# RV cycloidal gear reducer for robot joints

**Who needs it and why**
- Builders of industrial robots need a reducer for base, shoulder and elbow joints. It turns a fast servo motor into a slow, stiff movement, and also serves as the joint's main bearing.
- It is an RV cycloidal reducer with a central input. Cables pass outside the joint, so no hollow centre is needed.

**Ratings**
- Ratio 171 : 1
- Output 490 N m at 15 rpm; 1,225 N m at start and stop; 2,450 N m momentarily in an emergency stop
- Tilting moment 1,764 N m and thrust 11,760 N, together
- Backlash at the output: 1 arcmin at most

**Size and mass**
- Within 245 mm diameter and 95 mm length; the input coupling may reach 20 mm further toward the motor
- Under 17 kg, with everything supplied

**What it fits**
- Robot casting: 190 mm registers on both sides of the mounting flange; sixteen M8 bolts evenly spaced on a 206 mm circle; one 8 mm dowel midway between two bolts; must be removable with jacking screws
- Next link: 162 mm outer register, 10 mm deep; 85 mm inner register, 3 mm deep; six M12 threads in pairs on a 115 mm circle; fifteen M6 threads in fives on a 143 mm circle
- Servo motor: coaxial, 19 mm shaft, 40 mm long, 6 mm key. It is fitted last and blind, from behind.

**Environment**
- Indoor factory use, any attitude, grease-filled once in the robot
- No grease past the output, the casting joints or the motor shaft

**Volume and price**
- 3,000 a year
- A premium component: accuracy comes before price
- Processes and suppliers are open

## Design

The fixed faces settle much of this reducer. Everything inside the housing must fit within the 190 mm register, and the joint's tilting load has to pass beside the gearing, not through it. At 490 N m and an assumed 80% efficiency the motor supplies 490 / 171 / 0.8 = 3.6 N m at 2,565 rpm. The output end is the hard one: 2,450 N m in an emergency stop, with only one arcminute of play.

## Splitting 171 between teeth and pins

With the housing fixed and the carrier as output, the ratio is 1 + pins × planet teeth / pinion teeth. I need 170 from the product. Pins of 8 mm on a 76 mm radius reach out to 80 mm, which a 165 mm bearing ring can still cover. Fifty pins would leave 2 × 76 × sin 3.6° − 8 = 1.5 mm of iron between seats. Thirty-four pins need a first stage of 5, say 70 and 14 teeth, whose planets pass each other with under 2 mm to spare. I take 40 pins, 3.9 mm between seats, and 68 over 16 teeth at module 1.

That puts the cranks on a 42 mm radius. Four cranks would stand 59 mm apart, less than one 69 mm planet. Two would put 2,450 / (2 × 2 × 0.042) = 14.6 kN on each end bearing; three bring it to 9.7 kN. Three it is, 72.7 mm apart. The tooth sum, 84, divides by three, so identical planets mesh with all cranks parallel.

The throw is 1.5 mm. Throw times pins must stay below the pin radius or the cycloid loops; 2 mm would give 80 against 76. At 1 mm the longest arm of the pin forces, throw times 39 lobes, falls from 58.5 to 39 mm and the forces rise by half.

## A force that goes round with the cranks

A single disc would push the carrier sideways with at least 490 / (40 × 0.0015) = 8.2 kN, rotating ten times a second. Two discs set 180° apart cancel that force and leave a couple over 11 mm. Each disc is 10.9 mm thick, in through-hardened 100Cr6, because lobes and roller bores are both rolling surfaces. I estimate the lobe contact at 1,350 MPa rated and 2,750 MPa momentary, still to be tested.

The discs are forged with their openings, machined, hardened and ground. The lobe outline sits a quarter pitch off the crank bores, so one disc turned over is its own partner. The roots are relieved to R3.5 and carry nothing, which gives a flat grinding wheel somewhere to run out.

The cranks are 16MnCr5, turned from bar, carburised and ground. At 9.7 kN, 8.5 mm from bearing middle to shoulder, a 15 mm journal sees 9,700 × 8.5 / 331 = 250 MPa, before the rotating couple adds about a fifth. The notch at its 0.5 mm fillet has still to be added, and fatigue worked out. Caged rollers run directly on the 25 mm eccentrics.

The housing is ductile iron, sand cast; a solid slug of its envelope would weigh about 20 kg. The pin seats are drilled in solid metal, then opened by the 152.6 mm bore, and finally jig-bored true to the bearing seats. The pins are headed from wire, hardened and ground: at 120,000 a year nothing slower makes sense.

## Holding the next link

Two angular-contact ball bearings, 131 × 165 × 15, sit either side of the pins. Their ball rows are only 36 mm apart. Back to back, at 40°, they act over 36 + 148 × tan 40° = 160 mm, so the tilt becomes 11 kN at each. Face to face the base would be 88 mm and the force 20 kN. Thirty-nine 10 mm balls give a static rating near 15 × 39 × 10² × cos 40° = 45 kN.

The cranks need support at both ends, so the output is a cage: a carrier with three pillars through the discs, and a hold flange screwed to them. Both are forged 42CrMo4. Half the torque, 1,225 N m at worst, crosses that joint. Six M10 screws at 75 N m clamp with about 37.5 kN each; at friction 0.12 and 53.5 mm radius they hold 1,440 N m. Full tilt adds 11 kN of shear, more than friction can hold at the same moment, so three 10 mm pins share the load; alone they would carry the torque at 1,225 / (3 × 0.04) / 78.5 = 130 MPa, and with the tilt's shear at (10,200 + 11,000 / 3) / 78.5 = 177 MPa. The pair is line-bored and ground together, and stays together.

## Spending one arcminute

Play at the cranks is divided by 40 on its way to the output; play at the discs is not. A radian is 3,438 arcmin.

- First stage: 0.06 mm / 34 mm / 40 × 3,438 = 0.15 arcmin
- Splines: 0.01 / 7 / 40 × 3,438 = 0.12
- Roller sets: 0.002 / 42 × 3,438 = 0.16
- Lobes and pins: 2 × 0.003 / 58.5 × 3,438 = 0.35

The sum is 0.8. It leaves nothing for loose bearing cups: a mean play of 0.016 mm at 42 mm radius would add 1.3 arcmin. So the crank bearings' cups go into 34.98 mm seats, a transition fit, and shims preload them. Ring pins come in five grades 0.001 mm apart, chosen from the gauged housing and discs. Roller sets and planets are picked too.

## Motor side and grease

The input gear rides on the motor shaft. Its nose is coned to 12.5 mm and finds the 15 mm opening between the planets; a small turn brings it into mesh. Its bore is blind, so no grease passes through the gear. Round the hub only the motor's own seal would stop it, so a cover of the housing's iron closes the motor end, on sealant and eight M4 screws. A 32 × 45 × 7 lip seal in it runs on the gear's hub. Both take 8.5 of the 95 − 86 = 9 mm of length left, and stay 1.5 mm off the turning hold flange. The lip slides at π × 0.032 × 2,565 / 60 = 4.3 m/s, so its track on the hub is hardened with the teeth and ground. A set screw under the lip would cut it and let grease by; its hole ends 3.7 mm nearer the motor. At rating each mesh carries 3.6 / 3 / 0.008 = 150 N, light work for carburised teeth. A 0.5 shift from planets to pinion thickens the pinion's roots without moving the centres.

At the output a lip seal runs on a 168 mm ground track at 0.13 m/s, slow enough to leave the track unhardened. A collar on the carrier covers it, with a 2 mm gap. O-rings seal both castings. There are no cables or hoses inside. The robot's builder puts in about 300 cm³ of grease through the open motor seal, before the motor; that is two thirds of the free space, and the air left gives way to the 22 cm³ of hub that follows.

## Assembly without pressing through balls

The main bearings are separable, and each ring is pressed home alone. The first inner ring goes on the carrier; the first outer ring and the seal go into the housing; then the housing is lowered over. Front circlips, shims and cups follow, then the pack of discs and cranks, then the pins. The second outer ring shuts the pins in.

A spacer ground to the measured stack sets the main preload when the hold flange is screwed down. Rear cups, shims and circlips finish the cranks. The motor cover, its seal already pressed in flush, is screwed down on a bead of sealant. The planets go on next, between circlips, with their timing dimples pointing one way, then the O-rings. The input gear comes in with the motor.

## Verdict on each target

- Ratio: met, 1 + 40 × 68 / 16 = 171.
- Rated, start and momentary torque: to be tested, contact and bearing life above all.
- Tilt with thrust: to be tested; the static rating needs the bearing maker's confirmation.
- Backlash: to be tested; the plays add up to 0.8 arcmin, only with gauged and picked parts.
- Diameter and length: met, 222.5 of 245 mm and 94.5 of 95 mm; the input gear reaches 9.5 mm further, of 20 allowed.
- Mass: met, 15.5 kg plus about 0.3 kg of input gear, against 17 kg.
- Casting, link and motor interfaces, and blind motor fitting: met, with 190 mm spigots both sides, sixteen 9 mm holes, an 8 mm dowel hole and two M8 jacking threads on 206 mm; registers 162 × 10 and 85 × 3 mm, six M12 on 115 mm, fifteen M6 on 143 mm; a 19 mm bore with 6 mm keyway, and the coned nose. But the planet pockets leave the 85 mm register as three lands, each about 15 mm long.
- Grease tightness, and lubrication in any attitude: to be tested at the output, the casting joints and the motor shaft, each of which has its seal. The link's screw holes lie inside the output O-ring, so sealant for them must be specified before release.
- Price at 3,000 a year: not costed.

Some weak spots stay open. Generating the lobes with a flat wheel takes about 150 minutes a disc, or 15,000 machine hours a year; a formed wheel would be far quicker and is the first thing to invest in. Discs and carrier halves are numbered pairs, so neither can be replaced singly. The output's lip seal can be changed only with the unit apart. Whether buyers would exchange whole units is still to be asked. Between each planet pocket and the output O-ring groove only 2 mm of steel remains, and 2.1 mm between the pockets and the nearest M12 threads; the strength of these walls under tightened screws and full tilt must be worked out before release.

design.py (build123d, millimetres) builds the pieces and their assembly, and ends with product, the parts list, where each made piece names the folder of its shop programs. Its other words: bodies: what moves as one, the first standing still; joins: how the copies of a body hold; joints: a tree, each at 0 in the pose drawn; flexible: thin and springy; loops: pins that close a linkage; couples: gears, screws, belts and cables; order: each copy with the way it comes from, and how far; show: about six seconds of the product at work; stands: false if it is held, hung or bolted down; mounted: what a wall, door or bench holds; part_of: the larger machine; yearly: how many are made in a year; spec: the ratings, loads, sizes and flows of such a product; tolerances: datums, sizes and fits that matter, by piece. Part 1 of 2:

FILE: design.py
"""RV cycloidal reducer for a robot joint: centre input, three cranks, 171 : 1, 490 N m.

The unit's own axis is z. It runs from the hold flange's face, on the motor side, to the output face.
"""

import math

from build123d import *


RATED_TORQUE, START_TORQUE, SHOCK_TORQUE, TILT = 490, 1225, 2450, 1764  # N m
THRUST, EFFICIENCY = 11760, 0.8  # N, and output over input
LEAD_IN, EDGE_BREAK = 0.5, 0.3  # chamfers on bores, spigots and shaft ends; on holes and pockets

# First stage: input pinion and three planets
MODULE, PRESSURE_ANGLE = 1, 20
BACKLASH = 0.03  # off each wheel's teeth
PLANET_TEETH, PLANET_SHIFT = 68, -0.5
PINION_TEETH, PINION_SHIFT = 16, 0.5
CRANK_RADIUS = MODULE * (PLANET_TEETH + PINION_TEETH) / 2
CRANK_ANGLES = (90, 210, 330)
TIMING = 38 * 360 / PLANET_TEETH  # where the three dimples and motor-side eccentrics point

# Second stage: pins and cycloid discs
PINS, PIN_RADIUS, PIN_D = 40, 76, 8
THROW = 1.5
LOBES, LOBE_POINTS = PINS - 1, 32
SHORTENING = THROW * PINS / PIN_RADIUS
LOBE_RELIEF, TIP_RELIEF = 0.001, 0.004  # ground off the hardened lobes, at the working flank and at the tip
RING_SHIFT = (TIP_RELIEF - LOBE_RELIEF) / (1 - math.sqrt(1 - SHORTENING**2))  # a pin circle smaller by this gives the two reliefs
FLANK_START = math.acos((1 + PINS * SHORTENING**2) / (SHORTENING * (PINS + 1))) / math.tau  # lobes from a root to where the cycloid turns convex
ROOT_R, ROOT_UNDERCUT = 3.5, 0.05
PIN_PLAY, GRADE_STEP, PIN_GRADES = 0.002, 0.001, 5  # the grade of pin is read off the gauged housing and disc pair before assembly
PIN_CHAMFER = 0.4
PIN_PHASE = TIMING / PINS
RATIO = 1 + PINS * PLANET_TEETH / PINION_TEETH

# Bearings and what stands between them; bearings and lip seal are of the thin series that are sold for RV reducers
MAIN_BORE, MAIN_OD = 131, 165
MAIN_W, MAIN_OUTER_W = 15, 11.5
MAIN_SET_BACK = 0.5  # of the inner ring's nose from the outer ring's back: it stays clear of the discs at any preload
BALLS, BALL_D = 39, 10
TAPER_BORE, TAPER_OD, TAPER_ROLLERS = 15, 35, 14
TAPER_W, CUP_W, TAPER_ROLLER_L, TAPER_APEX, TAPER_LEAN, TAPER_HALF = 15, 12, 9, 58, 11, 2
ECCENTRIC_D, ECCENTRIC_W = 25, 11
ROLLERS, ROLLER_D, ROLLER_L = 14, 5, 8.6
ROLLER_PLAY = 0.002  # across the bearing; roller sets are bought in grades and picked to the gauged eccentric and bore
MAIN_SEAT_D, JOURNAL_D = MAIN_BORE + 0.02, TAPER_BORE + 0.015  # m5, tight in the inner rings
HOUSING_SEAT_D = MAIN_OD - 0.03  # N7, tight on the outer rings
CUP_SEAT_D, CUP_SEAT_POSITION = TAPER_OD - 0.02, 0.015  # the middle of N6: the cups pass the output torque without play
SIDE_PLAY = 0.1  # discs, pins and roller sets, along the axis
WASHER_OD, WASHER_BORE, WASHER_T = 42, 16, 1  # the washers lap the discs all round their bores, and guide discs and roller sets
WASHER_ROOM = 0.5  # from a washer to the carrier's plate or the hold flange
SPACER_OD, SPACER_BORE, SPACER_T = 143, 131.4, 2  # ground within 0.4 to the gauged stack, before the ring is pressed on; it preloads the main bearings
SHIM_OD, SHIM_BORE, SHIM_T = 34.8, 28, 1  # ground within 0.4: the front one sets a crank level with the pin ring, the rear one, gauged with the cups pressed in, preloads it
SEAL_BORE, SEAL_OD, SEAL_W, SEAL_LIP = 168, 184, 8, 2.8  # the lip slides at 0.13 m/s, so its ground track needs no hardening
SEAL_NOSE_D, SEAL_RAMP = SEAL_BORE - 7, 30  # ISO 6194-1 lead-in for the lip
MOTOR_SEAL_OD, MOTOR_SEAL_W = 45, 7  # runs on the input gear's hub, hardened and ground
CORD, CORD_GROOVE_W, CORD_GROOVE_DEPTH = 2, 2.7, 1.5  # mounting O-rings
BORE_CLIP_T, BORE_GROOVE_D, BORE_GROOVE_W = 1.5, 37, 1.6  # DIN 472 35 x 1.5
SHAFT_CLIP_T, SHAFT_GROOVE_D, SHAFT_GROOVE_W = 1, 14.3, 1.1  # DIN 471 15 x 1
BORE_CLIP_TURNS, SHAFT_CLIP_TURNS = (130, 215, 180), (165, 172, 182)

# Stations along the axis
Z_COVER = -8.5  # the motor cover's face; its inside stays 1.5 off the hold flange
Z_LIP = 5  # the hold flange's shoulder and the housing's motor end
Z_PACK = Z_LIP + SPACER_T + MAIN_W  # pins and discs begin
Z_MIDDLE = Z_PACK + ECCENTRIC_W
Z_PACK_END = Z_MIDDLE + ECCENTRIC_W
Z_SPLIT = Z_PACK - WASHER_T - WASHER_ROOM  # the hold flange meets the pillars
Z_PLATE = Z_PACK_END + WASHER_T + WASHER_ROOM  # the pillars' feet
Z_REAR_CUP, Z_FRONT_CUP = Z_PACK - WASHER_T - TAPER_W, Z_PACK_END + WASHER_T + TAPER_W
Z_SHOULDER = Z_PACK_END + MAIN_W
Z_SEAL = 65
Z_POCKET = 70  # the floor under the planets
Z_RIM = 76  # the housing's output end and the collar's face
Z_FACE = 86

# Pin housing
FLANGE_D, SPIGOT_D = 222.5, 190
Z_FLANGE, FLANGE_T = 19, 17
PIN_RING_D = 152.6  # clears the lobes' tips
SEAL_STOP_D = 178  # the seal's shoulder, clear of the carrier's lead-in
Z_HOUSING_CORD = 10
BOLT_RADIUS, BOLTS, BOLT_HOLE = 103, 16, 9
JACK_THREAD, JACK_ANGLES = 8, (33.75, 213.75)
FLANGE_DOWEL_D, FLANGE_DOWEL_ANGLE = 8, 11.25

# Motor cover, on a bead of flange sealant
COVER_D, COVER_DISH_D, COVER_ROOM_D, COVER_BOSS_D = 186, 160, 152, 55
COVER_T, COVER_SPIGOT_D, COVER_SPIGOT_H = 4, HOUSING_SEAT_D - 0.07, 2.5  # the spigot centres the seal in the bearing's bore
COVER_RADIUS, COVER_SCREWS, COVER_HOLE, COVER_THREAD_DEPTH = 88, 8, 4.5, 8
COVER_SCREW_D, COVER_SCREW_L, COVER_HEAD_D, COVER_HEAD_H, COVER_KEY = 4, 10, 7, 4, 3  # ISO 4762 M4

# Output carrier. It is screwed to its hold flange, then pinned, line-bored and ground with it, and the two stay a numbered pair.
OUTPUT_D, COLLAR_D, CENTRE_BORE = 162, 180, 40
COLLAR_T, SHOULDER_RELIEF = 2.5, 0.5
Z_LAND = Z_SHOULDER + SHOULDER_RELIEF
Z_TRACK = Z_LAND + (SEAL_BORE - SEAL_NOSE_D) / 2 / math.tan(math.radians(SEAL_RAMP))  # the seal's track begins
Z_OUTPUT_CORD = 79
POCKET_D, RECESS_D, REGISTER_D, DISH_D = 71, 78, 85, 63
REGISTER_DEPTH, DISH_H = 3, 3  # cranks, planets and pinion lie under the register's floor
PILLAR_ANGLES = (30, 150, 270)
PILLAR_WALL, PILLAR_FILLET = 9, 1  # round the centres of its two screws and its pin
BIG_RADIUS, BIG_SPREAD, BIG_THREAD = 57.5, (-11, 11), 12
SMALL_RADIUS, SMALL_SPREAD, SMALL_THREAD = 71.5, (-30, -20, 0, 20, 30), 6
BIG_DEPTH, SMALL_DEPTH, SCREW_DEPTH = 18, 12, 18  # of full thread
PITCH = {4: 0.7, 6: 1, 8: 1.25, 10: 1.5, 12: 1.75}  # ISO 261 coarse
TAP_DRILL = {4: 3.3, 6: 5, 8: 6.8, 10: 8.5, 12: 10.2}
TAP_ROOM = 3  # pitches of drilled hole under a blind thread
DRILL_POINT = 140

# Hold flange, screws and locating pins
HOLD_D, HOLD_CHAMFER = 144, 1
SCREW_RADIUS, SCREW_SPREAD = 53.5, (-10, 10)
SCREW_D, SCREW_HEAD_D, SCREW_HEAD_H, SCREW_KEY = 10, 16, 10, 8  # ISO 4762 M10
SOCKET_MOUTH_D = 10
SOCKET_DEPTH = 5.5
SCREW_L, SCREW_HOLE = 25, 11  # class 12.9, tightened to 75 N m on thread-locking compound
COUNTERBORE_D = 17.5
COUNTERBORE_DEPTH = 11
DOWEL_RADIUS, DOWEL_D, DOWEL_THREAD = 40, 10, 6  # ISO 8735
DOWEL_L, DOWEL_SUNK, DOWEL_HOLE_DEPTH = 32, 2, 17
DOWEL_DRILL, DOWEL_HOLE, DOWEL_OVER = 9.8, 9.98, 0.01  # reamed through both halves; the m6 pin is tight in the pillar, P7, and snug in the hold flange, H7

# Cycloid disc. Bores and lobes are ground after hardening, two discs at one setting, and these stay a numbered pair.
DISC_T = ECCENTRIC_W - SIDE_PLAY
DISC_BORE = ECCENTRIC_D + 2 * ROLLER_D
WINDOW_WALL = PILLAR_WALL + THROW + 0.5  # the window clears its pillar all round the orbit
LOBE_PHASE = CRANK_ANGLES[0] + 90 / LOBES  # a quarter pitch off a crank: turned over, the disc is its own partner
FIXING_RADIUS, FIXING_SPREAD, FIXING_D = 60, (-23, 23), 6.6  # screws hold the disc down here while its lobes are cut
MARK_RADIUS, MARK_ANGLE, MARK_D = 50, 120, 4  # a dimple in one face; in the pack, both dimples face outward

# Planet and crankshaft
PLANET_D = MODULE * (PLANET_TEETH + 2 + 2 * PLANET_SHIFT)
PLANET_W, Z_PLANET, HUB_RECESS = 7, 72.5, 1
HUB_RECESS_D = 31.5
PLANET_HOLE_RADIUS, PLANET_HOLE_D = 24, 4
DIMPLE_RADIUS, DIMPLE_D = 12, 1.4
SPLINE_TEETH, SPLINE_ANGLE, SPLINE_SHIFT, SPLINE_D = 14, 25, 0.5, 14.9
SPLINE_MINOR_D, SPLINE_MAJOR_D, SPLINE_PLAY = 13.2, 15.2, 0.01  # in the planet, which is picked to its crank for a push fit
Z_SPLINE, Z_CRANK_END = 69.5, 81.5  # the spline is the crank's timing datum: each eccentric lies in line with a tooth
Z_HUB_FACE = Z_PLANET + PLANET_W - HUB_RECESS
CRANK_NECK_D = 12.4  # the hob runs out here
WAIST_D, WAIST_W = 21, 1.5  # the wheel runs out between the eccentrics
JOURNAL_FILLET = 0.5
CENTRE_HOLE_D = 3
CENTRE_DEPTH = CENTRE_HOLE_D / 2 / math.tan(math.radians(30))

# Input gear: supplied loose, and carried by the robot's motor shaft
PINION_D = MODULE * (PINION_TEETH + 2 + 2 * PINION_SHIFT)
PINION_W, Z_PINION = 11, 71.5
PINION_NOSE_D = 12.5  # the coned nose finds its way between the planets
INPUT_NECK_D, Z_INPUT_NECK, INPUT_SHANK_D = 14.4, 60, 20
HUB_D, Z_HUB, HUB_L = 32, -18, 41
MOTOR_SHAFT_D, KEY_W, KEY_ACROSS, MOTOR_BORE_L = 19, 6, 21.8, 34  # DIN 6885 keyway
KEY_RELIEF_D, KEY_RELIEF_W, MOTOR_DRILL = 26, 4, 17
SET_SCREW_D, SET_SCREW_L, Z_SET_SCREW = 6, 6, -11  # ISO 4026 M6, on thread-locking compound

UP = (Align.CENTER, Align.CENTER, Align.MIN)


def polar(radius, angle):
    return radius * math.cos(math.radians(angle)), radius * math.sin(math.radians(angle))


def spots(radius, angles, spread=(0,)):
    """Centres on a circle: a group at each angle, spread to both sides of it."""
    return [polar(radius, angle + aside) for angle in angles for aside in spread]


CRANK_SPOTS = spots(CRANK_RADIUS, CRANK_ANGLES)
PIN_SPOTS = spots(PIN_RADIUS, [PIN_PHASE + k * 360 / PINS for k in range(PINS)])
BOLT_SPOTS = spots(BOLT_RADIUS, [k * 360 / BOLTS for k in range(BOLTS)])
JACK_SPOTS = spots(BOLT_RADIUS, JACK_ANGLES)
COVER_SPOTS = spots(COVER_RADIUS, [k * 360 / COVER_SCREWS for k in range(COVER_SCREWS)])
FLANGE_DOWEL_SPOTS = spots(BOLT_RADIUS, [FLANGE_DOWEL_ANGLE])
SCREW_SPOTS = spots(SCREW_RADIUS, PILLAR_ANGLES, SCREW_SPREAD)
DOWEL_SPOTS = spots(DOWEL_RADIUS, PILLAR_ANGLES)
BIG_SPOTS = spots(BIG_RADIUS, PILLAR_ANGLES, BIG_SPREAD)
SMALL_SPOTS = spots(SMALL_RADIUS, PILLAR_ANGLES, SMALL_SPREAD)
FIXING_SPOTS = spots(FIXING_RADIUS, CRANK_ANGLES, FIXING_SPREAD)
PLANET_HOLE_SPOTS = spots(PLANET_HOLE_RADIUS, (0, 180))
MARK_SPOTS = spots(MARK_RADIUS, [MARK_ANGLE])


def half_section(*corners):
    """Half a turned section, from corners (diameter, z) or (diameter, z, chamfer)."""
    with BuildSketch(Plane.XZ) as section:
        Polygon(*[(d / 2, z) for d, z, *_ in corners], align=None)
        for d, z, *edge in corners:
            if edge:
                chamfer(section.vertices().sort_by_distance((d / 2, z))[0], *edge)
    return section.sketch


def end_chamfer(d, z, width, way=1):
    """The section that a chamfer takes off the teeth at their upper end, or with way = -1 at their lower."""
    return half_section((d + 2, z - way * (width + 1)), (d + 2, z + way), (d - 2 * width - 2, z + way))


def drill_point(d):
    return d / 2 / math.tan(math.radians(DRILL_POINT / 2))


def blind_hole(d, depth, drill, drilled):
    """A countersunk hole down from z = 0: d to depth, then the drill's size and its point."""
    with BuildPart() as hole:
        revolve(half_section((0, 0), (d + 2 * LEAD_IN, 0), (d, -LEAD_IN), (d, -depth), (drill, -depth), (drill, -drilled), (0, -drilled - drill_point(drill))))
    return hole.part


def tapped_hole(thread, depth):
    return blind_hole(thread, depth, TAP_DRILL[thread], depth + TAP_ROOM * PITCH[thread])


def through_hole(d, length, edge=LEAD_IN):
    """A hole up from z = 0, with a lead-in at both ends."""
    mouth = d + 2 * edge
    with BuildPart() as hole:
        revolve(half_section((0, 0), (mouth, 0), (d, edge), (d, length - edge), (mouth, length), (0, length)))
    return hole.part


def root_d(teeth, shift):
    return MODULE * (teeth - 2.5 + 2 * shift)


def tooth_half_angle(radius, teeth, shift, pressure_angle, thinner):
    """Degrees from an involute tooth's middle to its flank, at that radius."""
    alpha = math.radians(pressure_angle)
    there = math.acos(min(1, MODULE * teeth / 2 * math.cos(alpha) / radius))
    thickness = MODULE * (math.pi / 2 + 2 * shift * math.tan(alpha)) - thinner
    return math.degrees(thickness / (MODULE * teeth) + math.tan(alpha) - alpha - math.tan(there) + there)


def repeated(line, count):
    """The face inside a line that is repeated round the axis."""
    with BuildSketch() as outline:
        make_face([edge.rotate(Axis.Z, k * 360 / count) for k in range(count) for edge in line.edges()])
    return outline.sketch


def toothed(teeth, shift, pressure_angle, thinner, inner_d, outer_d):
    """An involute outline between two diameters, with a tooth on +y."""
    radii = (inner_d / 2, (inner_d + outer_d) / 4, outer_d / 2)
    flank = [(r, tooth_half_angle(r, teeth, shift, pressure_angle, thinner)) for r in radii]
    rising, falling = [polar(r, 90 - half) for r, half in flank], [polar(r, 90 + half) for r, half in reversed(flank)]
    with BuildLine() as tooth:
        ThreePointArc(*rising)
        ThreePointArc(rising[-1], (0, outer_d / 2), falling[0])
        ThreePointArc(*falling)
        ThreePointArc(falling[-1], polar(inner_d / 2, 90 + 180 / teeth), polar(inner_d / 2, 90 + 360 / teeth - flank[0][1]))
    return repeated(tooth.line, teeth)


def pin_track(lobe):
    """A pin's centre on its shortened cycloid round the disc, so many lobes on from a root, and the outward normal there."""
    t = lobe * 360 / LOBES
    ring, orbit = Vector(polar(PIN_RADIUS - RING_SHIFT, LOBE_PHASE + t)), Vector(polar(THROW, LOBE_PHASE + PINS * t))
    return ring - orbit, (ring - orbit * PINS).normalized()


def lobe_point(lobe, proud=0):
    """The lobe's outline: the pin's track, set in by the pin's radius and the relief."""
    centre, normal = pin_track(lobe)
    return centre - normal * (PIN_D / 2 + TIP_RELIEF - RING_SHIFT - proud)


def root_points(root, proud=0):
    """Anticlockwise, the start, bottom and end of a root's arc. It ends on the tangents that the two flanks run out along."""
    middle, ends, reach = pin_track(root)[1], [], ROOT_R - ROOT_UNDERCUT
    for side in (-1, 1):
        flank = root + side * FLANK_START
        normal = pin_track(flank)[1]
        centre = middle * (lobe_point(flank).dot(normal) + reach) / middle.dot(normal)
        ends.append(centre - normal * (reach - proud) + normal.rotate(Axis.Z, side * 90) * math.sqrt(ROOT_R**2 - (reach - proud) ** 2))
    return ends[0], centre - middle * ROOT_R, ends[1]


def pillar_corners(angle):
    """A pillar's pin and its two screws, anticlockwise."""
    return [polar(DOWEL_RADIUS, angle), *spots(SCREW_RADIUS, [angle], SCREW_SPREAD)]


def pillar_outlines(wall):
    with BuildSketch() as outlines:
        for angle in PILLAR_ANGLES:
            Polygon(*pillar_corners(angle), align=None)
        offset(amount=wall)
    return outlines.sketch


def make_housing():
    groove_d, z_front = SPIGOT_D - 2 * CORD_GROOVE_DEPTH, Z_FLANGE + FLANGE_T
    with BuildPart() as housing:
        revolve(half_section(
            (HOUSING_SEAT_D, Z_LIP, LEAD_IN), (SPIGOT_D, Z_LIP, LEAD_IN),
            (SPIGOT_D, Z_HOUSING_CORD), (groove_d, Z_HOUSING_CORD), (groove_d, Z_HOUSING_CORD + CORD_GROOVE_W), (SPIGOT_D, Z_HOUSING_CORD + CORD_GROOVE_W),
            (SPIGOT_D, Z_FLANGE), (FLANGE_D, Z_FLANGE, LEAD_IN), (FLANGE_D, z_front, LEAD_IN), (SPIGOT_D, z_front),
            (SPIGOT_D, Z_RIM, LEAD_IN), (SEAL_OD, Z_RIM, LEAD_IN), (SEAL_OD, Z_SEAL), (SEAL_STOP_D, Z_SEAL), (SEAL_STOP_D, Z_SHOULDER), (HOUSING_SEAT_D, Z_SHOULDER, LEAD_IN),
            (HOUSING_SEAT_D, Z_PACK_END), (PIN_RING_D, Z_PACK_END), (PIN_RING_D, Z_PACK), (HOUSING_SEAT_D, Z_PACK)))
        with Locations([(x, y, Z_PACK) for x, y in PIN_SPOTS]):  # pin seats
            Cylinder(PIN_D / 2, Z_PACK_END - Z_PACK, align=UP, mode=Mode.SUBTRACT)
            Cone(PIN_D / 2 + EDGE_BREAK, PIN_D / 2, EDGE_BREAK, align=UP, mode=Mode.SUBTRACT)
        with Locations(Plane.XY.offset(Z_FLANGE)):
            with Locations(BOLT_SPOTS):
                add(through_hole(BOLT_HOLE, FLANGE_T, EDGE_BREAK), mode=Mode.SUBTRACT)
            with Locations(JACK_SPOTS):
                add(through_hole(JACK_THREAD, FLANGE_T), mode=Mode.SUBTRACT)
            with Locations(FLANGE_DOWEL_SPOTS):
                add(through_hole(FLANGE_DOWEL_D, FLANGE_T, EDGE_BREAK), mode=Mode.SUBTRACT)
        with Locations([Location((x, y, Z_LIP), (180, 0, 0)) for x, y in COVER_SPOTS]):
            add(tapped_hole(COVER_SCREW_D, COVER_THREAD_DEPTH), mode=Mode.SUBTRACT)
    return housing.part


def make_motor_cover():
    z_inside, z_flange, z_spigot = Z_COVER + MOTOR_SEAL_W, Z_LIP - COVER_T, Z_LIP + COVER_SPIGOT_H
    with BuildPart() as cover:
        revolve(half_section(
            (MOTOR_SEAL_OD, Z_COVER, LEAD_IN), (COVER_BOSS_D, Z_COVER, LEAD_IN), (COVER_BOSS_D, z_inside - COVER_T), (COVER_DISH_D, z_inside - COVER_T, LEAD_IN),
            (COVER_DISH_D, z_flange), (COVER_D, z_flange, LEAD_IN), (COVER_D, Z_LIP), (COVER_SPIGOT_D, Z_LIP),
            (COVER_SPIGOT_D, z_spigot, LEAD_IN), (COVER_ROOM_D, z_spigot), (COVER_ROOM_D, z_inside), (MOTOR_SEAL_OD, z_inside)))
        with Locations([(x, y, z_flange) for x, y in COVER_SPOTS]):
            add(through_hole(COVER_HOLE, COVER_T, EDGE_BREAK), mode=Mode.SUBTRACT)
    return cover.part


def make_carrier():
    groove_d, z_collar, z_register = OUTPUT_D - 2 * CORD_GROOVE_DEPTH, Z_RIM - COLLAR_T, Z_FACE - REGISTER_DEPTH
    with BuildPart() as carrier:
        revolve(half_section(
            (CENTRE_BORE, Z_PLATE), (MAIN_SEAT_D, Z_PLATE, LEAD_IN), (MAIN_SEAT_D, Z_SHOULDER), (HOLD_D, Z_SHOULDER), (HOLD_D, Z_LAND),
            (SEAL_NOSE_D, Z_LAND), (SEAL_BORE, Z_TRACK), (SEAL_BORE, z_collar),
            (COLLAR_D, z_collar, LEAD_IN), (COLLAR_D, Z_RIM, LEAD_IN), (OUTPUT_D, Z_RIM),
            (OUTPUT_D, Z_OUTPUT_CORD), (groove_d, Z_OUTPUT_CORD), (groove_d, Z_OUTPUT_CORD + CORD_GROOVE_W), (OUTPUT_D, Z_OUTPUT_CORD + CORD_GROOVE_W),
            (OUTPUT_D, Z_FACE, LEAD_IN), (REGISTER_D, Z_FACE, LEAD_IN), (REGISTER_D, z_register), (RECESS_D, z_register),
            (RECESS_D, Z_POCKET + DISH_H), (DISH_D, Z_POCKET), (CENTRE_BORE, Z_POCKET, LEAD_IN)))
        extrude(pillar_outlines(PILLAR_WALL).moved(Pos(Z=Z_SPLIT)), amount=Z_PLATE - Z_SPLIT, dir=(0, 0, 1))
        plate = carrier.faces().filter_by(Plane.XY).group_by(Axis.Z)[1][0]
        fillet([edge for foot in plate.inner_wires() if len(foot.edges()) > 1 for edge in foot.edges()], PILLAR_FILLET)
        chamfer(carrier.edges().group_by(Axis.Z)[0], LEAD_IN)
        with Locations(CRANK_SPOTS):
            with Locations((0, 0, Z_POCKET)):
                Cylinder(POCKET_D / 2, Z_FACE - Z_POCKET, align=UP, mode=Mode.SUBTRACT)
            with Locations((0, 0, Z_FACE - EDGE_BREAK)):
                Cone(POCKET_D / 2, POCKET_D / 2 + EDGE_BREAK, EDGE_BREAK, align=UP, mode=Mode.SUBTRACT)
            with Locations((0, 0, Z_PLATE)):
                add(through_hole(CUP_SEAT_D, Z_POCKET - Z_PLATE), mode=Mode.SUBTRACT)
            with Locations((0, 0, Z_FRONT_CUP + SHIM_T)):
                Cylinder(BORE_GROOVE_D / 2, BORE_GROOVE_W, align=UP, mode=Mode.SUBTRACT)
        with Locations([(x, y, Z_FACE) for x, y in BIG_SPOTS]):
            add(tapped_hole(BIG_THREAD, BIG_DEPTH), mode=Mode.SUBTRACT)
        with Locations([(x, y, Z_FACE) for x, y in SMALL_SPOTS]):
            add(tapped_hole(SMALL_THREAD, SMALL_DEPTH), mode=Mode.SUBTRACT)
        with Locations([Location((x, y, Z_SPLIT), (180, 0, 0)) for x, y in SCREW_SPOTS]):
            add(tapped_hole(SCREW_D, SCREW_DEPTH), mode=Mode.SUBTRACT)
        with Locations([Location((x, y, Z_SPLIT), (180, 0, 0)) for x, y in DOWEL_SPOTS]):
            add(blind_hole(DOWEL_HOLE, DOWEL_HOLE_DEPTH - 1, DOWEL_DRILL, DOWEL_HOLE_DEPTH), mode=Mode.SUBTRACT)
    return carrier.part


def make_hold_flange():
    with BuildPart() as flange:
        revolve(half_section(
            (CENTRE_BORE, 0, LEAD_IN), (HOLD_D, 0, HOLD_CHAMFER), (HOLD_D, Z_LIP), (MAIN_SEAT_D, Z_LIP),
            (MAIN_SEAT_D, Z_SPLIT, LEAD_IN), (CENTRE_BORE, Z_SPLIT, LEAD_IN)))
        with Locations(CRANK_SPOTS):
            add(through_hole(CUP_SEAT_D, Z_SPLIT), mode=Mode.SUBTRACT)
            with Locations((0, 0, Z_REAR_CUP - SHIM_T - BORE_GROOVE_W)):
                Cylinder(BORE_GROOVE_D / 2, BORE_GROOVE_W, align=UP, mode=Mode.SUBTRACT)
        with Locations([Location((x, y, 0), (180, 0, 0)) for x, y in SCREW_SPOTS]):
            CounterBoreHole(SCREW_HOLE / 2, COUNTERBORE_D / 2, COUNTERBORE_DEPTH)
        with Locations(DOWEL_SPOTS):
            add(through_hole(DOWEL_D, Z_SPLIT), mode=Mode.SUBTRACT)
    return flange.part


def make_disc():
    with BuildLine() as lobe:
        root = ThreePointArc(*root_points(0))
        crest = Spline(*[lobe_point(FLANK_START + (1 - 2 * FLANK_START) * k / LOBE_POINTS) for k in range(LOBE_POINTS + 1)])
        Line(root @ 1, crest @ 0)
        Line(crest @ 1, root_points(1)[0])
    with BuildPart() as disc:
        with BuildSketch():
            add(repeated(lobe.line, LOBES))
            add(pillar_outlines(WINDOW_WALL), mode=Mode.SUBTRACT)
            Circle(CENTRE_BORE / 2, mode=Mode.SUBTRACT)
            with Locations(FIXING_SPOTS):
                Circle(FIXING_D / 2, mode=Mode.SUBTRACT)
        extrude(amount=DISC_T)
        with Locations(CRANK_SPOTS):
            add(through_hole(DISC_BORE, DISC_T), mode=Mode.SUBTRACT)
        with Locations(MARK_SPOTS):
            Cone(MARK_D / 2, 0, MARK_D / 2, align=UP, mode=Mode.SUBTRACT)
    return disc.part


def make_crankshaft():
    with BuildPart() as crank:
        revolve(half_section(
            (0, Z_REAR_CUP + CENTRE_DEPTH), (CENTRE_HOLE_D, Z_REAR_CUP), (JOURNAL_D, Z_REAR_CUP, LEAD_IN), (JOURNAL_D, Z_PACK),
            (WAIST_D, Z_PACK), (WAIST_D, Z_PACK_END), (JOURNAL_D, Z_PACK_END), (JOURNAL_D, Z_FRONT_CUP), (CRANK_NECK_D, Z_FRONT_CUP + (JOURNAL_D - CRANK_NECK_D) / 2),
            (CRANK_NECK_D, Z_CRANK_END), (CENTRE_HOLE_D, Z_CRANK_END), (0, Z_CRANK_END - CENTRE_DEPTH)))
        with Locations((0, THROW, Z_PACK), (0, -THROW, Z_MIDDLE + WAIST_W / 2)):
            Cylinder(ECCENTRIC_D / 2, ECCENTRIC_W - WAIST_W / 2, align=UP)
        shoulders = [edge for edge in crank.edges().filter_by(GeomType.CIRCLE) if round(edge.center().Z, 3) in (Z_PACK, Z_PACK_END)]
        chamfer([edge for edge in shoulders if edge.radius > WAIST_D / 2], EDGE_BREAK)
        fillet([edge for edge in shoulders if edge.radius < WAIST_D / 2], JOURNAL_FILLET)
        with BuildSketch(Plane.XY.offset(Z_SPLINE)):
            add(toothed(SPLINE_TEETH, SPLINE_SHIFT, SPLINE_ANGLE, SPLINE_PLAY, root_d(SPLINE_TEETH, SPLINE_SHIFT), SPLINE_D))
            Circle(CENTRE_HOLE_D, mode=Mode.SUBTRACT)
        extrude(amount=Z_CRANK_END - Z_SPLINE)
        revolve(end_chamfer(SPLINE_D, Z_CRANK_END, EDGE_BREAK), mode=Mode.SUBTRACT)
        for z in (Z_PLANET - SHAFT_GROOVE_W, Z_HUB_FACE):  # circlip grooves
            revolve(half_section((SHAFT_GROOVE_D, z), (TAPER_BORE, z), (TAPER_BORE, z + SHAFT_GROOVE_W), (SHAFT_GROOVE_D, z + SHAFT_GROOVE_W)), mode=Mode.SUBTRACT)
    return crank.part


def make_planet():
    with BuildPart() as planet:
        with BuildSketch():
            add(toothed(PLANET_TEETH, PLANET_SHIFT, PRESSURE_ANGLE, BACKLASH, root_d(PLANET_TEETH, PLANET_SHIFT), PLANET_D))
            add(toothed(SPLINE_TEETH, SPLINE_SHIFT, SPLINE_ANGLE, 0, SPLINE_MINOR_D, SPLINE_MAJOR_D), mode=Mode.SUBTRACT)
            with Locations(PLANET_HOLE_SPOTS):
                Circle(PLANET_HOLE_D / 2, mode=Mode.SUBTRACT)
        extrude(amount=PLANET_W)
        revolve(end_chamfer(PLANET_D, 0, LEAD_IN, way=-1), mode=Mode.SUBTRACT)  # where the pinion slides in
        Cone(SPLINE_MINOR_D / 2 + LEAD_IN, SPLINE_MINOR_D / 2 - LEAD_IN, 2 * LEAD_IN, align=UP, mode=Mode.SUBTRACT)
        with Locations([(x, y, PLANET_W - EDGE_BREAK) for x, y in PLANET_HOLE_SPOTS]):
            Cone(PLANET_HOLE_D / 2, PLANET_HOLE_D / 2 + EDGE_BREAK, EDGE_BREAK, align=UP, mode=Mode.SUBTRACT)
        with Locations((0, 0, PLANET_W - HUB_RECESS)):
            Cone(HUB_RECESS_D / 2 - HUB_RECESS, HUB_RECESS_D / 2, HUB_RECESS, align=UP, mode=Mode.SUBTRACT)
        with Locations((0, DIMPLE_RADIUS, PLANET_W - HUB_RECESS - DIMPLE_D / 2)):  # timing dimple, over a spline tooth
            Cone(0, DIMPLE_D / 2, DIMPLE_D / 2, align=UP, mode=Mode.SUBTRACT)
    return planet.part


def make_input_gear():
    z_floor, z_hub_end, z_end = Z_HUB + MOTOR_BORE_L, Z_HUB + HUB_L, Z_PINION + PINION_W
    with BuildPart() as gear:
        revolve(half_section(
            (0, z_floor + drill_point(MOTOR_DRILL)), (MOTOR_DRILL, z_floor), (KEY_RELIEF_D, z_floor),
            (KEY_RELIEF_D, z_floor - KEY_RELIEF_W), (MOTOR_SHAFT_D, z_floor - KEY_RELIEF_W), (MOTOR_SHAFT_D, Z_HUB, LEAD_IN),
            (HUB_D, Z_HUB, LEAD_IN), (HUB_D, z_hub_end), (INPUT_SHANK_D, z_hub_end + (HUB_D - INPUT_SHANK_D) / 2 / math.tan(math.radians(SEAL_RAMP))),
            (INPUT_SHANK_D, Z_INPUT_NECK - (INPUT_SHANK_D - INPUT_NECK_D) / 2), (INPUT_NECK_D, Z_INPUT_NECK), (INPUT_NECK_D, Z_PINION), (0, Z_PINION)))
        with BuildSketch(Plane.XY.offset(Z_PINION)):
            add(toothed(PINION_TEETH, PINION_SHIFT, PRESSURE_ANGLE, BACKLASH, root_d(PINION_TEETH, PINION_SHIFT), PINION_D))
        extrude(amount=PINION_W)
        revolve(end_chamfer(PINION_D, z_end, (PINION_D - PINION_NOSE_D) / 2), mode=Mode.SUBTRACT)
        revolve(half_section((0, z_end), (CENTRE_HOLE_D, z_end), (0, z_end - CENTRE_DEPTH)), mode=Mode.SUBTRACT)
        with BuildSketch(Plane.XY.offset(Z_HUB)):  # keyway
            Rectangle(KEY_ACROSS - MOTOR_SHAFT_D / 2, KEY_W, align=(Align.MIN, Align.CENTER))
        extrude(amount=MOTOR_BORE_L - KEY_RELIEF_W, mode=Mode.SUBTRACT)
        with Locations(Location((0, 0, Z_SET_SCREW), (-90, 0, 0))):
            Cylinder(SET_SCREW_D / 2, HUB_D, align=UP, mode=Mode.SUBTRACT)
    return gear.part


def make_ring_pin():
    with BuildPart() as pin:
        Cylinder((PIN_D - PIN_PLAY) / 2, Z_PACK_END - Z_PACK - SIDE_PLAY, align=UP)
        chamfer(pin.edges().filter_by(GeomType.CIRCLE), PIN_CHAMFER)
    return pin.part


def flat_ring(outer_d, inner_d, thickness):
    with BuildPart() as ring:
        with BuildSketch():
            Circle(outer_d / 2)
            Circle(inner_d / 2, mode=Mode.SUBTRACT)
        extrude(amount=thickness)
    return ring.part


def make_thrust_washer():
    return flat_ring(WASHER_OD, WASHER_BORE, WASHER_T)


def make_shim():
    return flat_ring(SHIM_OD, SHIM_BORE, SHIM_T)


def make_preload_spacer():
    return flat_ring(SPACER_OD, SPACER_BORE, SPACER_T)


# Bought parts. A bearing's outer ring has its back on z = 0, and its inner ring's back is at the full width.

BALL_CIRCLE, Z_BALLS = (MAIN_BORE + MAIN_OD) / 2, 7


def make_main_outer_ring():
    with BuildPart() as ring:
        revolve(half_section(
            (PIN_RING_D, 0), (MAIN_OD, 0, 1), (MAIN_OD, MAIN_OUTER_W, LEAD_IN),
            (BALL_CIRCLE + BALL_D + 0.1, MAIN_OUTER_W), (BALL_CIRCLE + BALL_D + 0.1, Z_BALLS), (PIN_RING_D, Z_BALLS)))
        with Locations((0, 0, Z_BALLS)):
            Torus(BALL_CIRCLE / 2, BALL_D / 2 + 0.02, mode=Mode.SUBTRACT)
    return ring.part


def make_main_inner_ring():
    """The inner ring with its balls."""
    with BuildPart() as ring:
        revolve(half_section(
            (MAIN_BORE, MAIN_SET_BACK, LEAD_IN), (BALL_CIRCLE - BALL_D + 0.4, MAIN_SET_BACK), (BALL_CIRCLE - BALL_D + 0.4, Z_BALLS + 1),
            (SPACER_OD, Z_BALLS + BALL_D / 2 - 0.5), (SPACER_OD, MAIN_W), (MAIN_BORE, MAIN_W, 1)))
        with Locations((0, 0, Z_BALLS)):
            with PolarLocations(BALL_CIRCLE / 2, BALLS):
                Sphere(BALL_D / 2)
    return ring.part


def make_main_cage():
    with BuildPart() as cage:
        revolve(half_section(
            (BALL_CIRCLE - 8, MAIN_SET_BACK + 0.3), (BALL_CIRCLE, MAIN_SET_BACK + 0.3), (BALL_CIRCLE + 3, Z_BALLS), (BALL_CIRCLE + 9, Z_BALLS + 3),
            (BALL_CIRCLE + 9, MAIN_W - 1.5), (BALL_CIRCLE + 1.5, MAIN_W - 1.5), (BALL_CIRCLE - 3, Z_BALLS), (BALL_CIRCLE - 8, 2.5)))
        with Locations((0, 0, Z_BALLS)):
            with PolarLocations(BALL_CIRCLE / 2, BALLS):
                Sphere(BALL_D / 2 + 0.1, mode=Mode.SUBTRACT)
    return cage.part


def taper_d(z, angle):
    """The diameter at z of a cone through the tapered bearing's apex."""
    return 2 * (z + TAPER_APEX) * math.tan(math.radians(angle))


def make_taper_cup():
    race = TAPER_LEAN + TAPER_HALF
    with BuildPart() as cup:
        revolve(half_section((taper_d(0, race) + 0.04, 0), (TAPER_OD, 0, 0.3), (TAPER_OD, CUP_W, 0.3), (taper_d(CUP_W, race) + 0.04, CUP_W)))
    return cup.part


def make_taper_cone():
    """The cone with its rollers and their pressed cage."""
    race, low, high = TAPER_LEAN - TAPER_HALF, 2.5, 12.5
    start = TAPER_APEX + 4.2  # from the apex to a roller's small end
    with BuildPart() as cone:
        revolve(half_section(
            (TAPER_BORE, 0.3, 0.3), (20.5, 0.3), (20.5, low), (taper_d(low, race) + 0.2, low),
            (taper_d(high, race) + 0.2, high), (25, high), (25, TAPER_W), (TAPER_BORE, TAPER_W, LEAD_IN)))
        revolve(half_section((22.2, 0.8), (25.2, 0.8), (30, 13), (28.8, 13), (24.2, 1.5), (22.2, 1.5)))
        with PolarLocations(0, TAPER_ROLLERS):
            with Locations(Location((0, 0, -TAPER_APEX), (0, TAPER_LEAN, 0)) * Pos(Z=start)):
                Cone(*[s * math.tan(math.radians(TAPER_HALF)) for s in (start, start + TAPER_ROLLER_L)], TAPER_ROLLER_L, align=UP)
    return cone.part


def make_roller_set():
    middle = ECCENTRIC_D + ROLLER_D
    with BuildPart() as rollers:
        revolve(half_section(
            (ECCENTRIC_D + 1, 0), (DISC_BORE - 0.4, 0), (DISC_BORE - 0.4, 1), (middle + 2, 1), (middle + 2, DISC_T - 1), (DISC_BORE - 0.4, DISC_T - 1),
            (DISC_BORE - 0.4, DISC_T), (ECCENTRIC_D + 1, DISC_T), (ECCENTRIC_D + 1, DISC_T - 1), (middle, DISC_T - 1), (middle, 1), (ECCENTRIC_D + 1, 1)))
        with Locations((0, 0, DISC_T / 2)):
            with PolarLocations(middle / 2, ROLLERS):
                Cylinder(ROLLER_D / 2 - ROLLER_PLAY / 4, ROLLER_L)
    return rollers.part


def make_bore_circlip():
    """Sprung into its groove, with its gap on +x."""
    outer, width, lug, gap, hole = BORE_GROOVE_D / 2, 3.4, 5.4, 6.8, 2.5
    with BuildPart() as clip:
        with BuildSketch():
            Circle(outer)
            with Locations((0.2 * width, 0)):
                Circle(outer - 0.8 * width, mode=Mode.SUBTRACT)
            eyes = spots(outer - lug / 2 - 0.1, [0], (-23, 23))
            with Locations(eyes):
                Circle(lug / 2)
            with Locations((outer, 0)):
                Rectangle(2 * lug, gap, mode=Mode.SUBTRACT)
            with Locations(eyes):
                Circle(hole / 2, mode=Mode.SUBTRACT)
        extrude(amount=BORE_CLIP_T)
    return clip.part


def make_shaft_circlip():
    """Sprung into its groove, with its gap on -y."""
    inner, width, lug, lug_w, gap, hole = SHAFT_GROOVE_D / 2, 2.2, 3.6, 3.4, 3.3, 1.7
    across = (gap + lug_w) / 2
    down = math.sqrt((inner + lug - hole) ** 2 - across**2)
    with BuildPart() as clip:
        with BuildSketch() as flat:
            with Locations((0, 0.2 * width)):
                Circle(inner + 0.8 * width)
            with Locations((-across, -0.6 * inner), (across, -0.6 * inner)):
                Rectangle(lug_w, inner + lug, align=(Align.CENTER, Align.MAX))
            Circle(inner + lug, mode=Mode.INTERSECT)
            Circle(inner, mode=Mode.SUBTRACT)
            Rectangle(gap, inner + 2 * lug, align=(Align.CENTER, Align.MAX), mode=Mode.SUBTRACT)
            fillet(flat.vertices(), 0.15 * width)
            with Locations((-across, -down), (across, -down)):
                Circle(hole / 2, mode=Mode.SUBTRACT)
        extrude(amount=SHAFT_CLIP_T)
    return clip.part


def lip_seal(bore, od, width):
    """The open side, with the garter spring, faces the grease at z = 0."""
    with BuildPart() as seal:
        revolve(half_section(
            (od, 0, 0.6), (od, width, 0.6), (bore + 3, width), (bore + 3, width - 2), (bore, SEAL_LIP), (bore + 3.5, 1),
            (bore + 5.5, 1), (bore + 5.5, width - 2), (od - 4, width - 2), (od - 4, 0)))
        with Locations((0, 0, 3)):
            Torus(bore / 2 + 3, 0.7)
    return seal.part


def make_lip_seal():
    return lip_seal(SEAL_BORE, SEAL_OD, SEAL_W)


def make_motor_seal():
    return lip_seal(HUB_D, MOTOR_SEAL_OD, MOTOR_SEAL_W)


def o_ring(spigot_d):
    with BuildPart() as ring:
        Torus(spigot_d / 2 - CORD_GROOVE_DEPTH + CORD / 2, CORD / 2)
    return ring.part


def make_housing_o_ring():
    return o_ring(SPIGOT_D)


def make_output_o_ring():
    return o_ring(OUTPUT_D)


def make_carrier_screw():
    with BuildPart() as screw:
        revolve(half_section((0, -SCREW_L), (SCREW_D, -SCREW_L, 0.6), (SCREW_D, 0), (SCREW_HEAD_D, 0), (SCREW_HEAD_D, SCREW_HEAD_H, 0.9), (0, SCREW_HEAD_H)))
        with BuildSketch(Plane.XY.offset(SCREW_HEAD_H)):
            RegularPolygon(SCREW_KEY / 2, 6, major_radius=False)
        extrude(amount=-SOCKET_DEPTH, mode=Mode.SUBTRACT)
        z_floor = SCREW_HEAD_H - SOCKET_DEPTH
        revolve(half_section(  # the socket's countersunk mouth and coned floor
            (0, SCREW_HEAD_H), (SOCKET_MOUTH_D, SCREW_HEAD_H), (SCREW_KEY - 0.2, SCREW_HEAD_H - 0.7), (SCREW_KEY - 0.2, z_floor), (0, z_floor - drill_point(SCREW_KEY))), mode=Mode.SUBTRACT)
    return screw.part


def make_cover_screw():
    with BuildPart() as screw:
        revolve(half_section(
            (0, -COVER_SCREW_L), (COVER_SCREW_D, -COVER_SCREW_L, 0.4), (COVER_SCREW_D, 0), (COVER_HEAD_D, 0), (COVER_HEAD_D, COVER_HEAD_H, 0.4), (0, COVER_HEAD_H)))
        with BuildSketch(Plane.XY.offset(COVER_HEAD_H)):
            RegularPolygon(COVER_KEY / 2, 6, major_radius=False)
        extrude(amount=-2, mode=Mode.SUBTRACT)
    return screw.part


def make_set_screw():
    with BuildPart() as screw:
        revolve(half_section((0, -SET_SCREW_L), (SET_SCREW_D, -SET_SCREW_L, 0.6), (SET_SCREW_D, 0), (0, 0)))
        with BuildSketch():
            RegularPolygon(SET_SCREW_D / 4, 6, major_radius=False)
        extrude(amount=-2, mode=Mode.SUBTRACT)
    return screw.part


def make_locating_pin():
    """Its tapped end, by which it is pulled, is at z = 0."""
    with BuildPart() as pin:
        revolve(half_section((0, -DOWEL_L), (DOWEL_D + DOWEL_OVER, -DOWEL_L, 1), (DOWEL_D + DOWEL_OVER, 0, LEAD_IN), (0, 0)))
        add(tapped_hole(DOWEL_THREAD, 10), mode=Mode.SUBTRACT)
    return pin.part

UNIT = Pos(0, 0, FLANGE_D / 2) * Rot(90, 0, 0)
OVER = Rot(0, 180, 0)
BORES = [UNIT * Pos(x, y) for x, y in CRANK_SPOTS]
CRANKS = [bore * Rot(0, 0, TIMING - 90) for bore in BORES]
REAR_THROW = Pos(*polar(THROW, TIMING), Z_PACK + SIDE_PLAY / 2)
FRONT_THROW = Pos(*polar(-THROW, TIMING), Z_PACK_END - SIDE_PLAY / 2) * OVER
MAIN_SEATS = [UNIT * Pos(Z=Z_PACK_END), UNIT * Pos(Z=Z_PACK) * OVER]
TAPER_SEATS = [Pos(Z=Z_FRONT_CUP) * OVER, Pos(Z=Z_REAR_CUP)]
INPUT = UNIT * Rot(0, 0, 180 / PINION_TEETH)

if __name__ == "__main__":
    disc, crankshaft, planet, ring_pin, washer = make_disc(), make_crankshaft(), make_planet(), make_ring_pin(), make_thrust_washer()
    outer_ring, inner_ring, cage = make_main_outer_ring(), make_main_inner_ring(), make_main_cage()
    cup, cone, roller_set, shim = make_taper_cup(), make_taper_cone(), make_roller_set(), make_shim()
    bore_clip, shaft_clip, screw, locating_pin = make_bore_circlip(), make_shaft_circlip(), make_carrier_screw(), make_locating_pin()
    cover_screw = make_cover_screw()
    assembly = Compound(children=[
        UNIT * make_housing(),  # Pin housing-1
        UNIT * make_carrier(),  # Output carrier-1
        UNIT * make_hold_flange(),  # Hold flange-1
        UNIT * REAR_THROW * disc,  # Cycloid disc-1
        UNIT * FRONT_THROW * disc,  # Cycloid disc-2
        *[UNIT * Pos(x, y, Z_PACK + SIDE_PLAY / 2) * ring_pin for x, y in PIN_SPOTS],  # Ring pin
        *[crank * crankshaft for crank in CRANKS],  # Crankshaft
        *[crank * Pos(Z=Z_PLANET) * planet for crank in CRANKS],  # Planet gear
        INPUT * make_input_gear(),  # Input gear-1
        INPUT * Location((0, MOTOR_SHAFT_D / 2 + SET_SCREW_L, Z_SET_SCREW), (-90, 0, 0)) * make_set_screw(),  # Set screw-1
        *[bore * Pos(Z=z) * washer for z in (Z_PACK_END, Z_PACK - WASHER_T) for bore in BORES],  # Thrust washer
        UNIT * Pos(Z=Z_LIP) * make_preload_spacer(),  # Preload spacer-1
        *[seat * outer_ring for seat in MAIN_SEATS],  # Main bearing outer ring
        *[seat * inner_ring for seat in MAIN_SEATS],  # Main bearing inner ring
        *[seat * cage for seat in MAIN_SEATS],  # Main bearing cage
        *[bore * seat * cup for seat in TAPER_SEATS for bore in BORES],  # Crank bearing cup
        *[bore * seat * cone for seat in TAPER_SEATS for bore in BORES],  # Crank bearing cone
        *[bore * throw * roller_set for throw in (FRONT_THROW, REAR_THROW) for bore in BORES],  # Eccentric roller set
        *[bore * Pos(Z=z) * shim for z in (Z_FRONT_CUP, Z_REAR_CUP - SHIM_T) for bore in BORES],  # Shim
        *[bore * Location((0, 0, z), turn) * bore_clip for z in (Z_FRONT_CUP + SHIM_T, Z_REAR_CUP - SHIM_T - BORE_CLIP_T) for bore, turn in zip(BORES, BORE_CLIP_TURNS)],  # Bore circlip
        *[bore * Location((0, 0, z), turn) * shaft_clip for z in (Z_HUB_FACE, Z_PLANET - SHAFT_CLIP_T) for bore, turn in zip(BORES, SHAFT_CLIP_TURNS)],  # Shaft circlip
        *[UNIT * Pos(x, y, COUNTERBORE_DEPTH) * OVER * screw for x, y in SCREW_SPOTS],  # Carrier screw
        *[UNIT * Pos(x, y, DOWEL_SUNK) * OVER * locating_pin for x, y in DOWEL_SPOTS],  # Locating pin
        UNIT * Pos(Z=Z_SEAL) * make_lip_seal(),  # Lip seal-1
        UNIT * Pos(Z=Z_HOUSING_CORD + CORD_GROOVE_W / 2) * make_housing_o_ring(),  # Housing O-ring-1
        UNIT * Pos(Z=Z_OUTPUT_CORD + CORD_GROOVE_W / 2) * make_output_o_ring(),  # Output O-ring-1
        UNIT * make_motor_cover(),  # Motor cover-1
        UNIT * Pos(Z=Z_COVER + MOTOR_SEAL_W) * OVER * make_motor_seal(),  # Motor seal-1
        *[UNIT * Pos(x, y, Z_LIP - COVER_T) * OVER * cover_screw for x, y in COVER_SPOTS],  # Cover screw
    ])


def copies(piece, *numbers):
    return [f"{piece}-{n}" for n in numbers]


def point(place, z=0):
    return list((place * Pos(Z=z)).position)


def put(names, way, travel):
    return {"put": names, "from": way, "travel": travel}


def hinge(name, on, moves, at, **more):
    return {"name": name, "type": "hinge", "on": on, "moves": moves, "at": at, "axis": OUTPUT_SIDE, **more}


OUTPUT_SIDE, MOTOR_SIDE = [0, -1, 0], [0, 1, 0]
FRONT, REAR = (1, 2, 3), (4, 5, 6)  # copies on the output side and on the motor side
MAIN_BEARING = f"angular-contact ball bearing {MAIN_BORE} x {MAIN_OD} x {MAIN_W}, 40 deg"
TAPER_BEARING = f"taper roller bearing {TAPER_BORE} x {TAPER_OD} x {TAPER_W}"
MAIN_INNER = ("Main bearing inner ring", "Main bearing cage")  # the main bearings are separable: the cage keeps the balls on the inner ring
RING_PINS = copies("Ring pin", *range(1, PINS + 1))
COVER_SCREW_SET = copies("Cover screw", *range(1, COVER_SCREWS + 1))
LOADED_PIN = RING_PINS[round((TIMING + 40 - PIN_PHASE) * PINS / 360)]  # 40 degrees on from the eccentric, where the flank bears most

# Backlash at the output, in arcmin: lobes and pins 0.35, roller sets 0.16, splines 0.12, first stage 0.15; 0.8 in all.
# No electrics: motor, brake and encoder are the robot's, and its cables pass outside the reducer.
product = {
    "name": "RV cycloidal reducer",
    "yearly": 3000,
    "part_of": "industrial robot joint, whose servo motor carries the input gear",
    "stands": False,
    "mounted": ["Pin housing-1"],
    "pieces": {
        "Pin housing": {"folder": "pin_housing", "material": "ductile iron", "finish": "bright steel"},
        "Output carrier": {"folder": "output_carrier", "material": "alloy steel 42CrMo4", "finish": "bright steel"},
        "Hold flange": {"folder": "hold_flange", "material": "alloy steel 42CrMo4", "finish": "bright steel"},
        "Cycloid disc": {"folder": "cycloid_disc", "material": "bearing steel 100Cr6", "finish": "ground steel"},
        "Ring pin": {"folder": "ring_pin", "material": "bearing steel 100Cr6", "finish": "ground steel"},
        "Crankshaft": {"folder": "crankshaft", "material": "case-hardening steel 16MnCr5", "finish": "ground steel"},
        "Planet gear": {"folder": "planet_gear", "material": "case-hardening steel 16MnCr5", "finish": "ground steel"},
        "Input gear": {"folder": "input_gear", "material": "case-hardening steel 16MnCr5", "finish": "bright steel"},
        "Thrust washer": {"folder": "thrust_washer", "material": "spring steel", "finish": "ground steel"},
        "Shim": {"folder": "shim", "material": "spring steel", "finish": "ground steel"},
        "Preload spacer": {"folder": "preload_spacer", "material": "steel C45", "finish": "ground steel"},
        "Main bearing outer ring": {"bought": MAIN_BEARING, "material": "bearing steel 100Cr6", "finish": "ground steel", "grams": 180},
        "Main bearing inner ring": {"bought": MAIN_BEARING, "material": "bearing steel 100Cr6 ring and balls", "finish": "ground steel", "grams": 380},
        "Main bearing cage": {"bought": MAIN_BEARING, "material": "PA6-GF30", "finish": "black plastic", "grams": 15},
        "Crank bearing cup": {"bought": TAPER_BEARING, "material": "bearing steel 100Cr6", "finish": "ground steel", "grams": 25},
        "Crank bearing cone": {"bought": TAPER_BEARING, "material": "bearing steel 100Cr6 ring and rollers, pressed steel cage", "finish": "ground steel", "grams": 40},
        "Eccentric roller set": {"bought": f"needle roller bearing, cage assembly K {ECCENTRIC_D} x {DISC_BORE} x {ECCENTRIC_W}", "material": "bearing steel 100Cr6 rollers in a steel cage", "finish": "ground steel", "grams": 27},
        "Bore circlip": {"bought": "bore circlip DIN 472 35 x 1.5, groove 37 x 1.6", "material": "spring steel", "finish": "steel", "grams": 3.3, "flexible": True},
        "Shaft circlip": {"bought": "shaft circlip DIN 471 15 x 1, groove 14.3 x 1.1", "material": "spring steel", "finish": "blackened spring steel", "grams": 0.72, "flexible": True},
        "Carrier screw": {"bought": f"ISO4762 M{SCREW_D}x{SCREW_L}", "finish": "blackened steel"},
        "Set screw": {"bought": f"ISO4026 M{SET_SCREW_D}x{SET_SCREW_L}", "finish": "blackened steel"},
        "Locating pin": {"bought": f"hardened dowel pin {DOWEL_D} m6 x {DOWEL_L}, tapped, ISO 8735", "material": "hardened steel, 60 HRC", "finish": "blackened steel", "grams": 17},
        "Lip seal": {"bought": f"rotary shaft seal {SEAL_BORE} x {SEAL_OD} x {SEAL_W}, type A, nbr", "material": "rubber NBR", "finish": "black rubber", "grams": 55},
        "Housing O-ring": {"bought": f"ORING {SPIGOT_D - 2 * CORD_GROOVE_DEPTH:g}x{CORD}", "material": "rubber NBR", "finish": "black rubber"},
        "Output O-ring": {"bought": f"ORING {OUTPUT_D - 2 * CORD_GROOVE_DEPTH:g}x{CORD}", "material": "rubber NBR", "finish": "black rubber"},
        "Motor cover": {"folder": "motor_cover", "material": "ductile iron", "finish": "bright steel"},
        "Motor seal": {"bought": f"rotary shaft seal {HUB_D} x {MOTOR_SEAL_OD} x {MOTOR_SEAL_W}, type A, nbr", "material": "rubber NBR", "finish": "black rubber", "grams": 12},
        "Cover screw": {"bought": f"ISO4762 M{COVER_SCREW_D}x{COVER_SCREW_L}", "finish": "blackened steel"},
    },
    "bodies": {
        "housing": ["Pin housing-1", *RING_PINS, *copies("Main bearing outer ring", 1, 2), "Lip seal-1", "Housing O-ring-1",
                    "Motor cover-1", "Motor seal-1", *COVER_SCREW_SET],
        "carrier": ["Output carrier-1", "Hold flange-1", "Preload spacer-1", "Output O-ring-1", *copies("Main bearing inner ring", 1, 2), *copies("Main bearing cage", 1, 2),
                    *[name for piece in ("Crank bearing cup", "Shim", "Bore circlip", "Carrier screw") for name in copies(piece, *FRONT, *REAR)], *copies("Locating pin", *FRONT)],
        "input": ["Input gear-1", "Set screw-1"],
        **{f"crank {n}": [f"Crankshaft-{n}", f"Planet gear-{n}", *[name for piece in ("Crank bearing cone", "Thrust washer", "Eccentric roller set", "Shaft circlip") for name in copies(piece, n, rear)]]
           for n, rear in zip(FRONT, REAR)},
        "rear disc": ["Cycloid disc-1"],
        "front disc": ["Cycloid disc-2"],
    },
    "joins": [
        *[[f"Main bearing outer ring-{n}", "Pin housing-1", "press"] for n in (1, 2)],
        ["Main bearing inner ring-1", "Output carrier-1", "press"],
        ["Main bearing inner ring-2", "Hold flange-1", "press"],
        ["Lip seal-1", "Pin housing-1", "press"],
        ["Motor seal-1", "Motor cover-1", "press"],
        *[[f"Crank bearing cone-{n}", f"Crankshaft-{crank}", "press"] for side in (FRONT, REAR) for n, crank in zip(side, FRONT)],
        *[[cup, part, "press"] for side, part in ((FRONT, "Output carrier-1"), (REAR, "Hold flange-1")) for cup in copies("Crank bearing cup", *side)],
        *[[clip, part, "snap"] for side, part in ((FRONT, "Output carrier-1"), (REAR, "Hold flange-1")) for clip in copies("Bore circlip", *side)],
        *[[f"Shaft circlip-{n}", f"Crankshaft-{crank}", "snap"] for side in (FRONT, REAR) for n, crank in zip(side, FRONT)],
        *[[pin, "Output carrier-1", "press"] for pin in copies("Locating pin", *FRONT)],
    ],
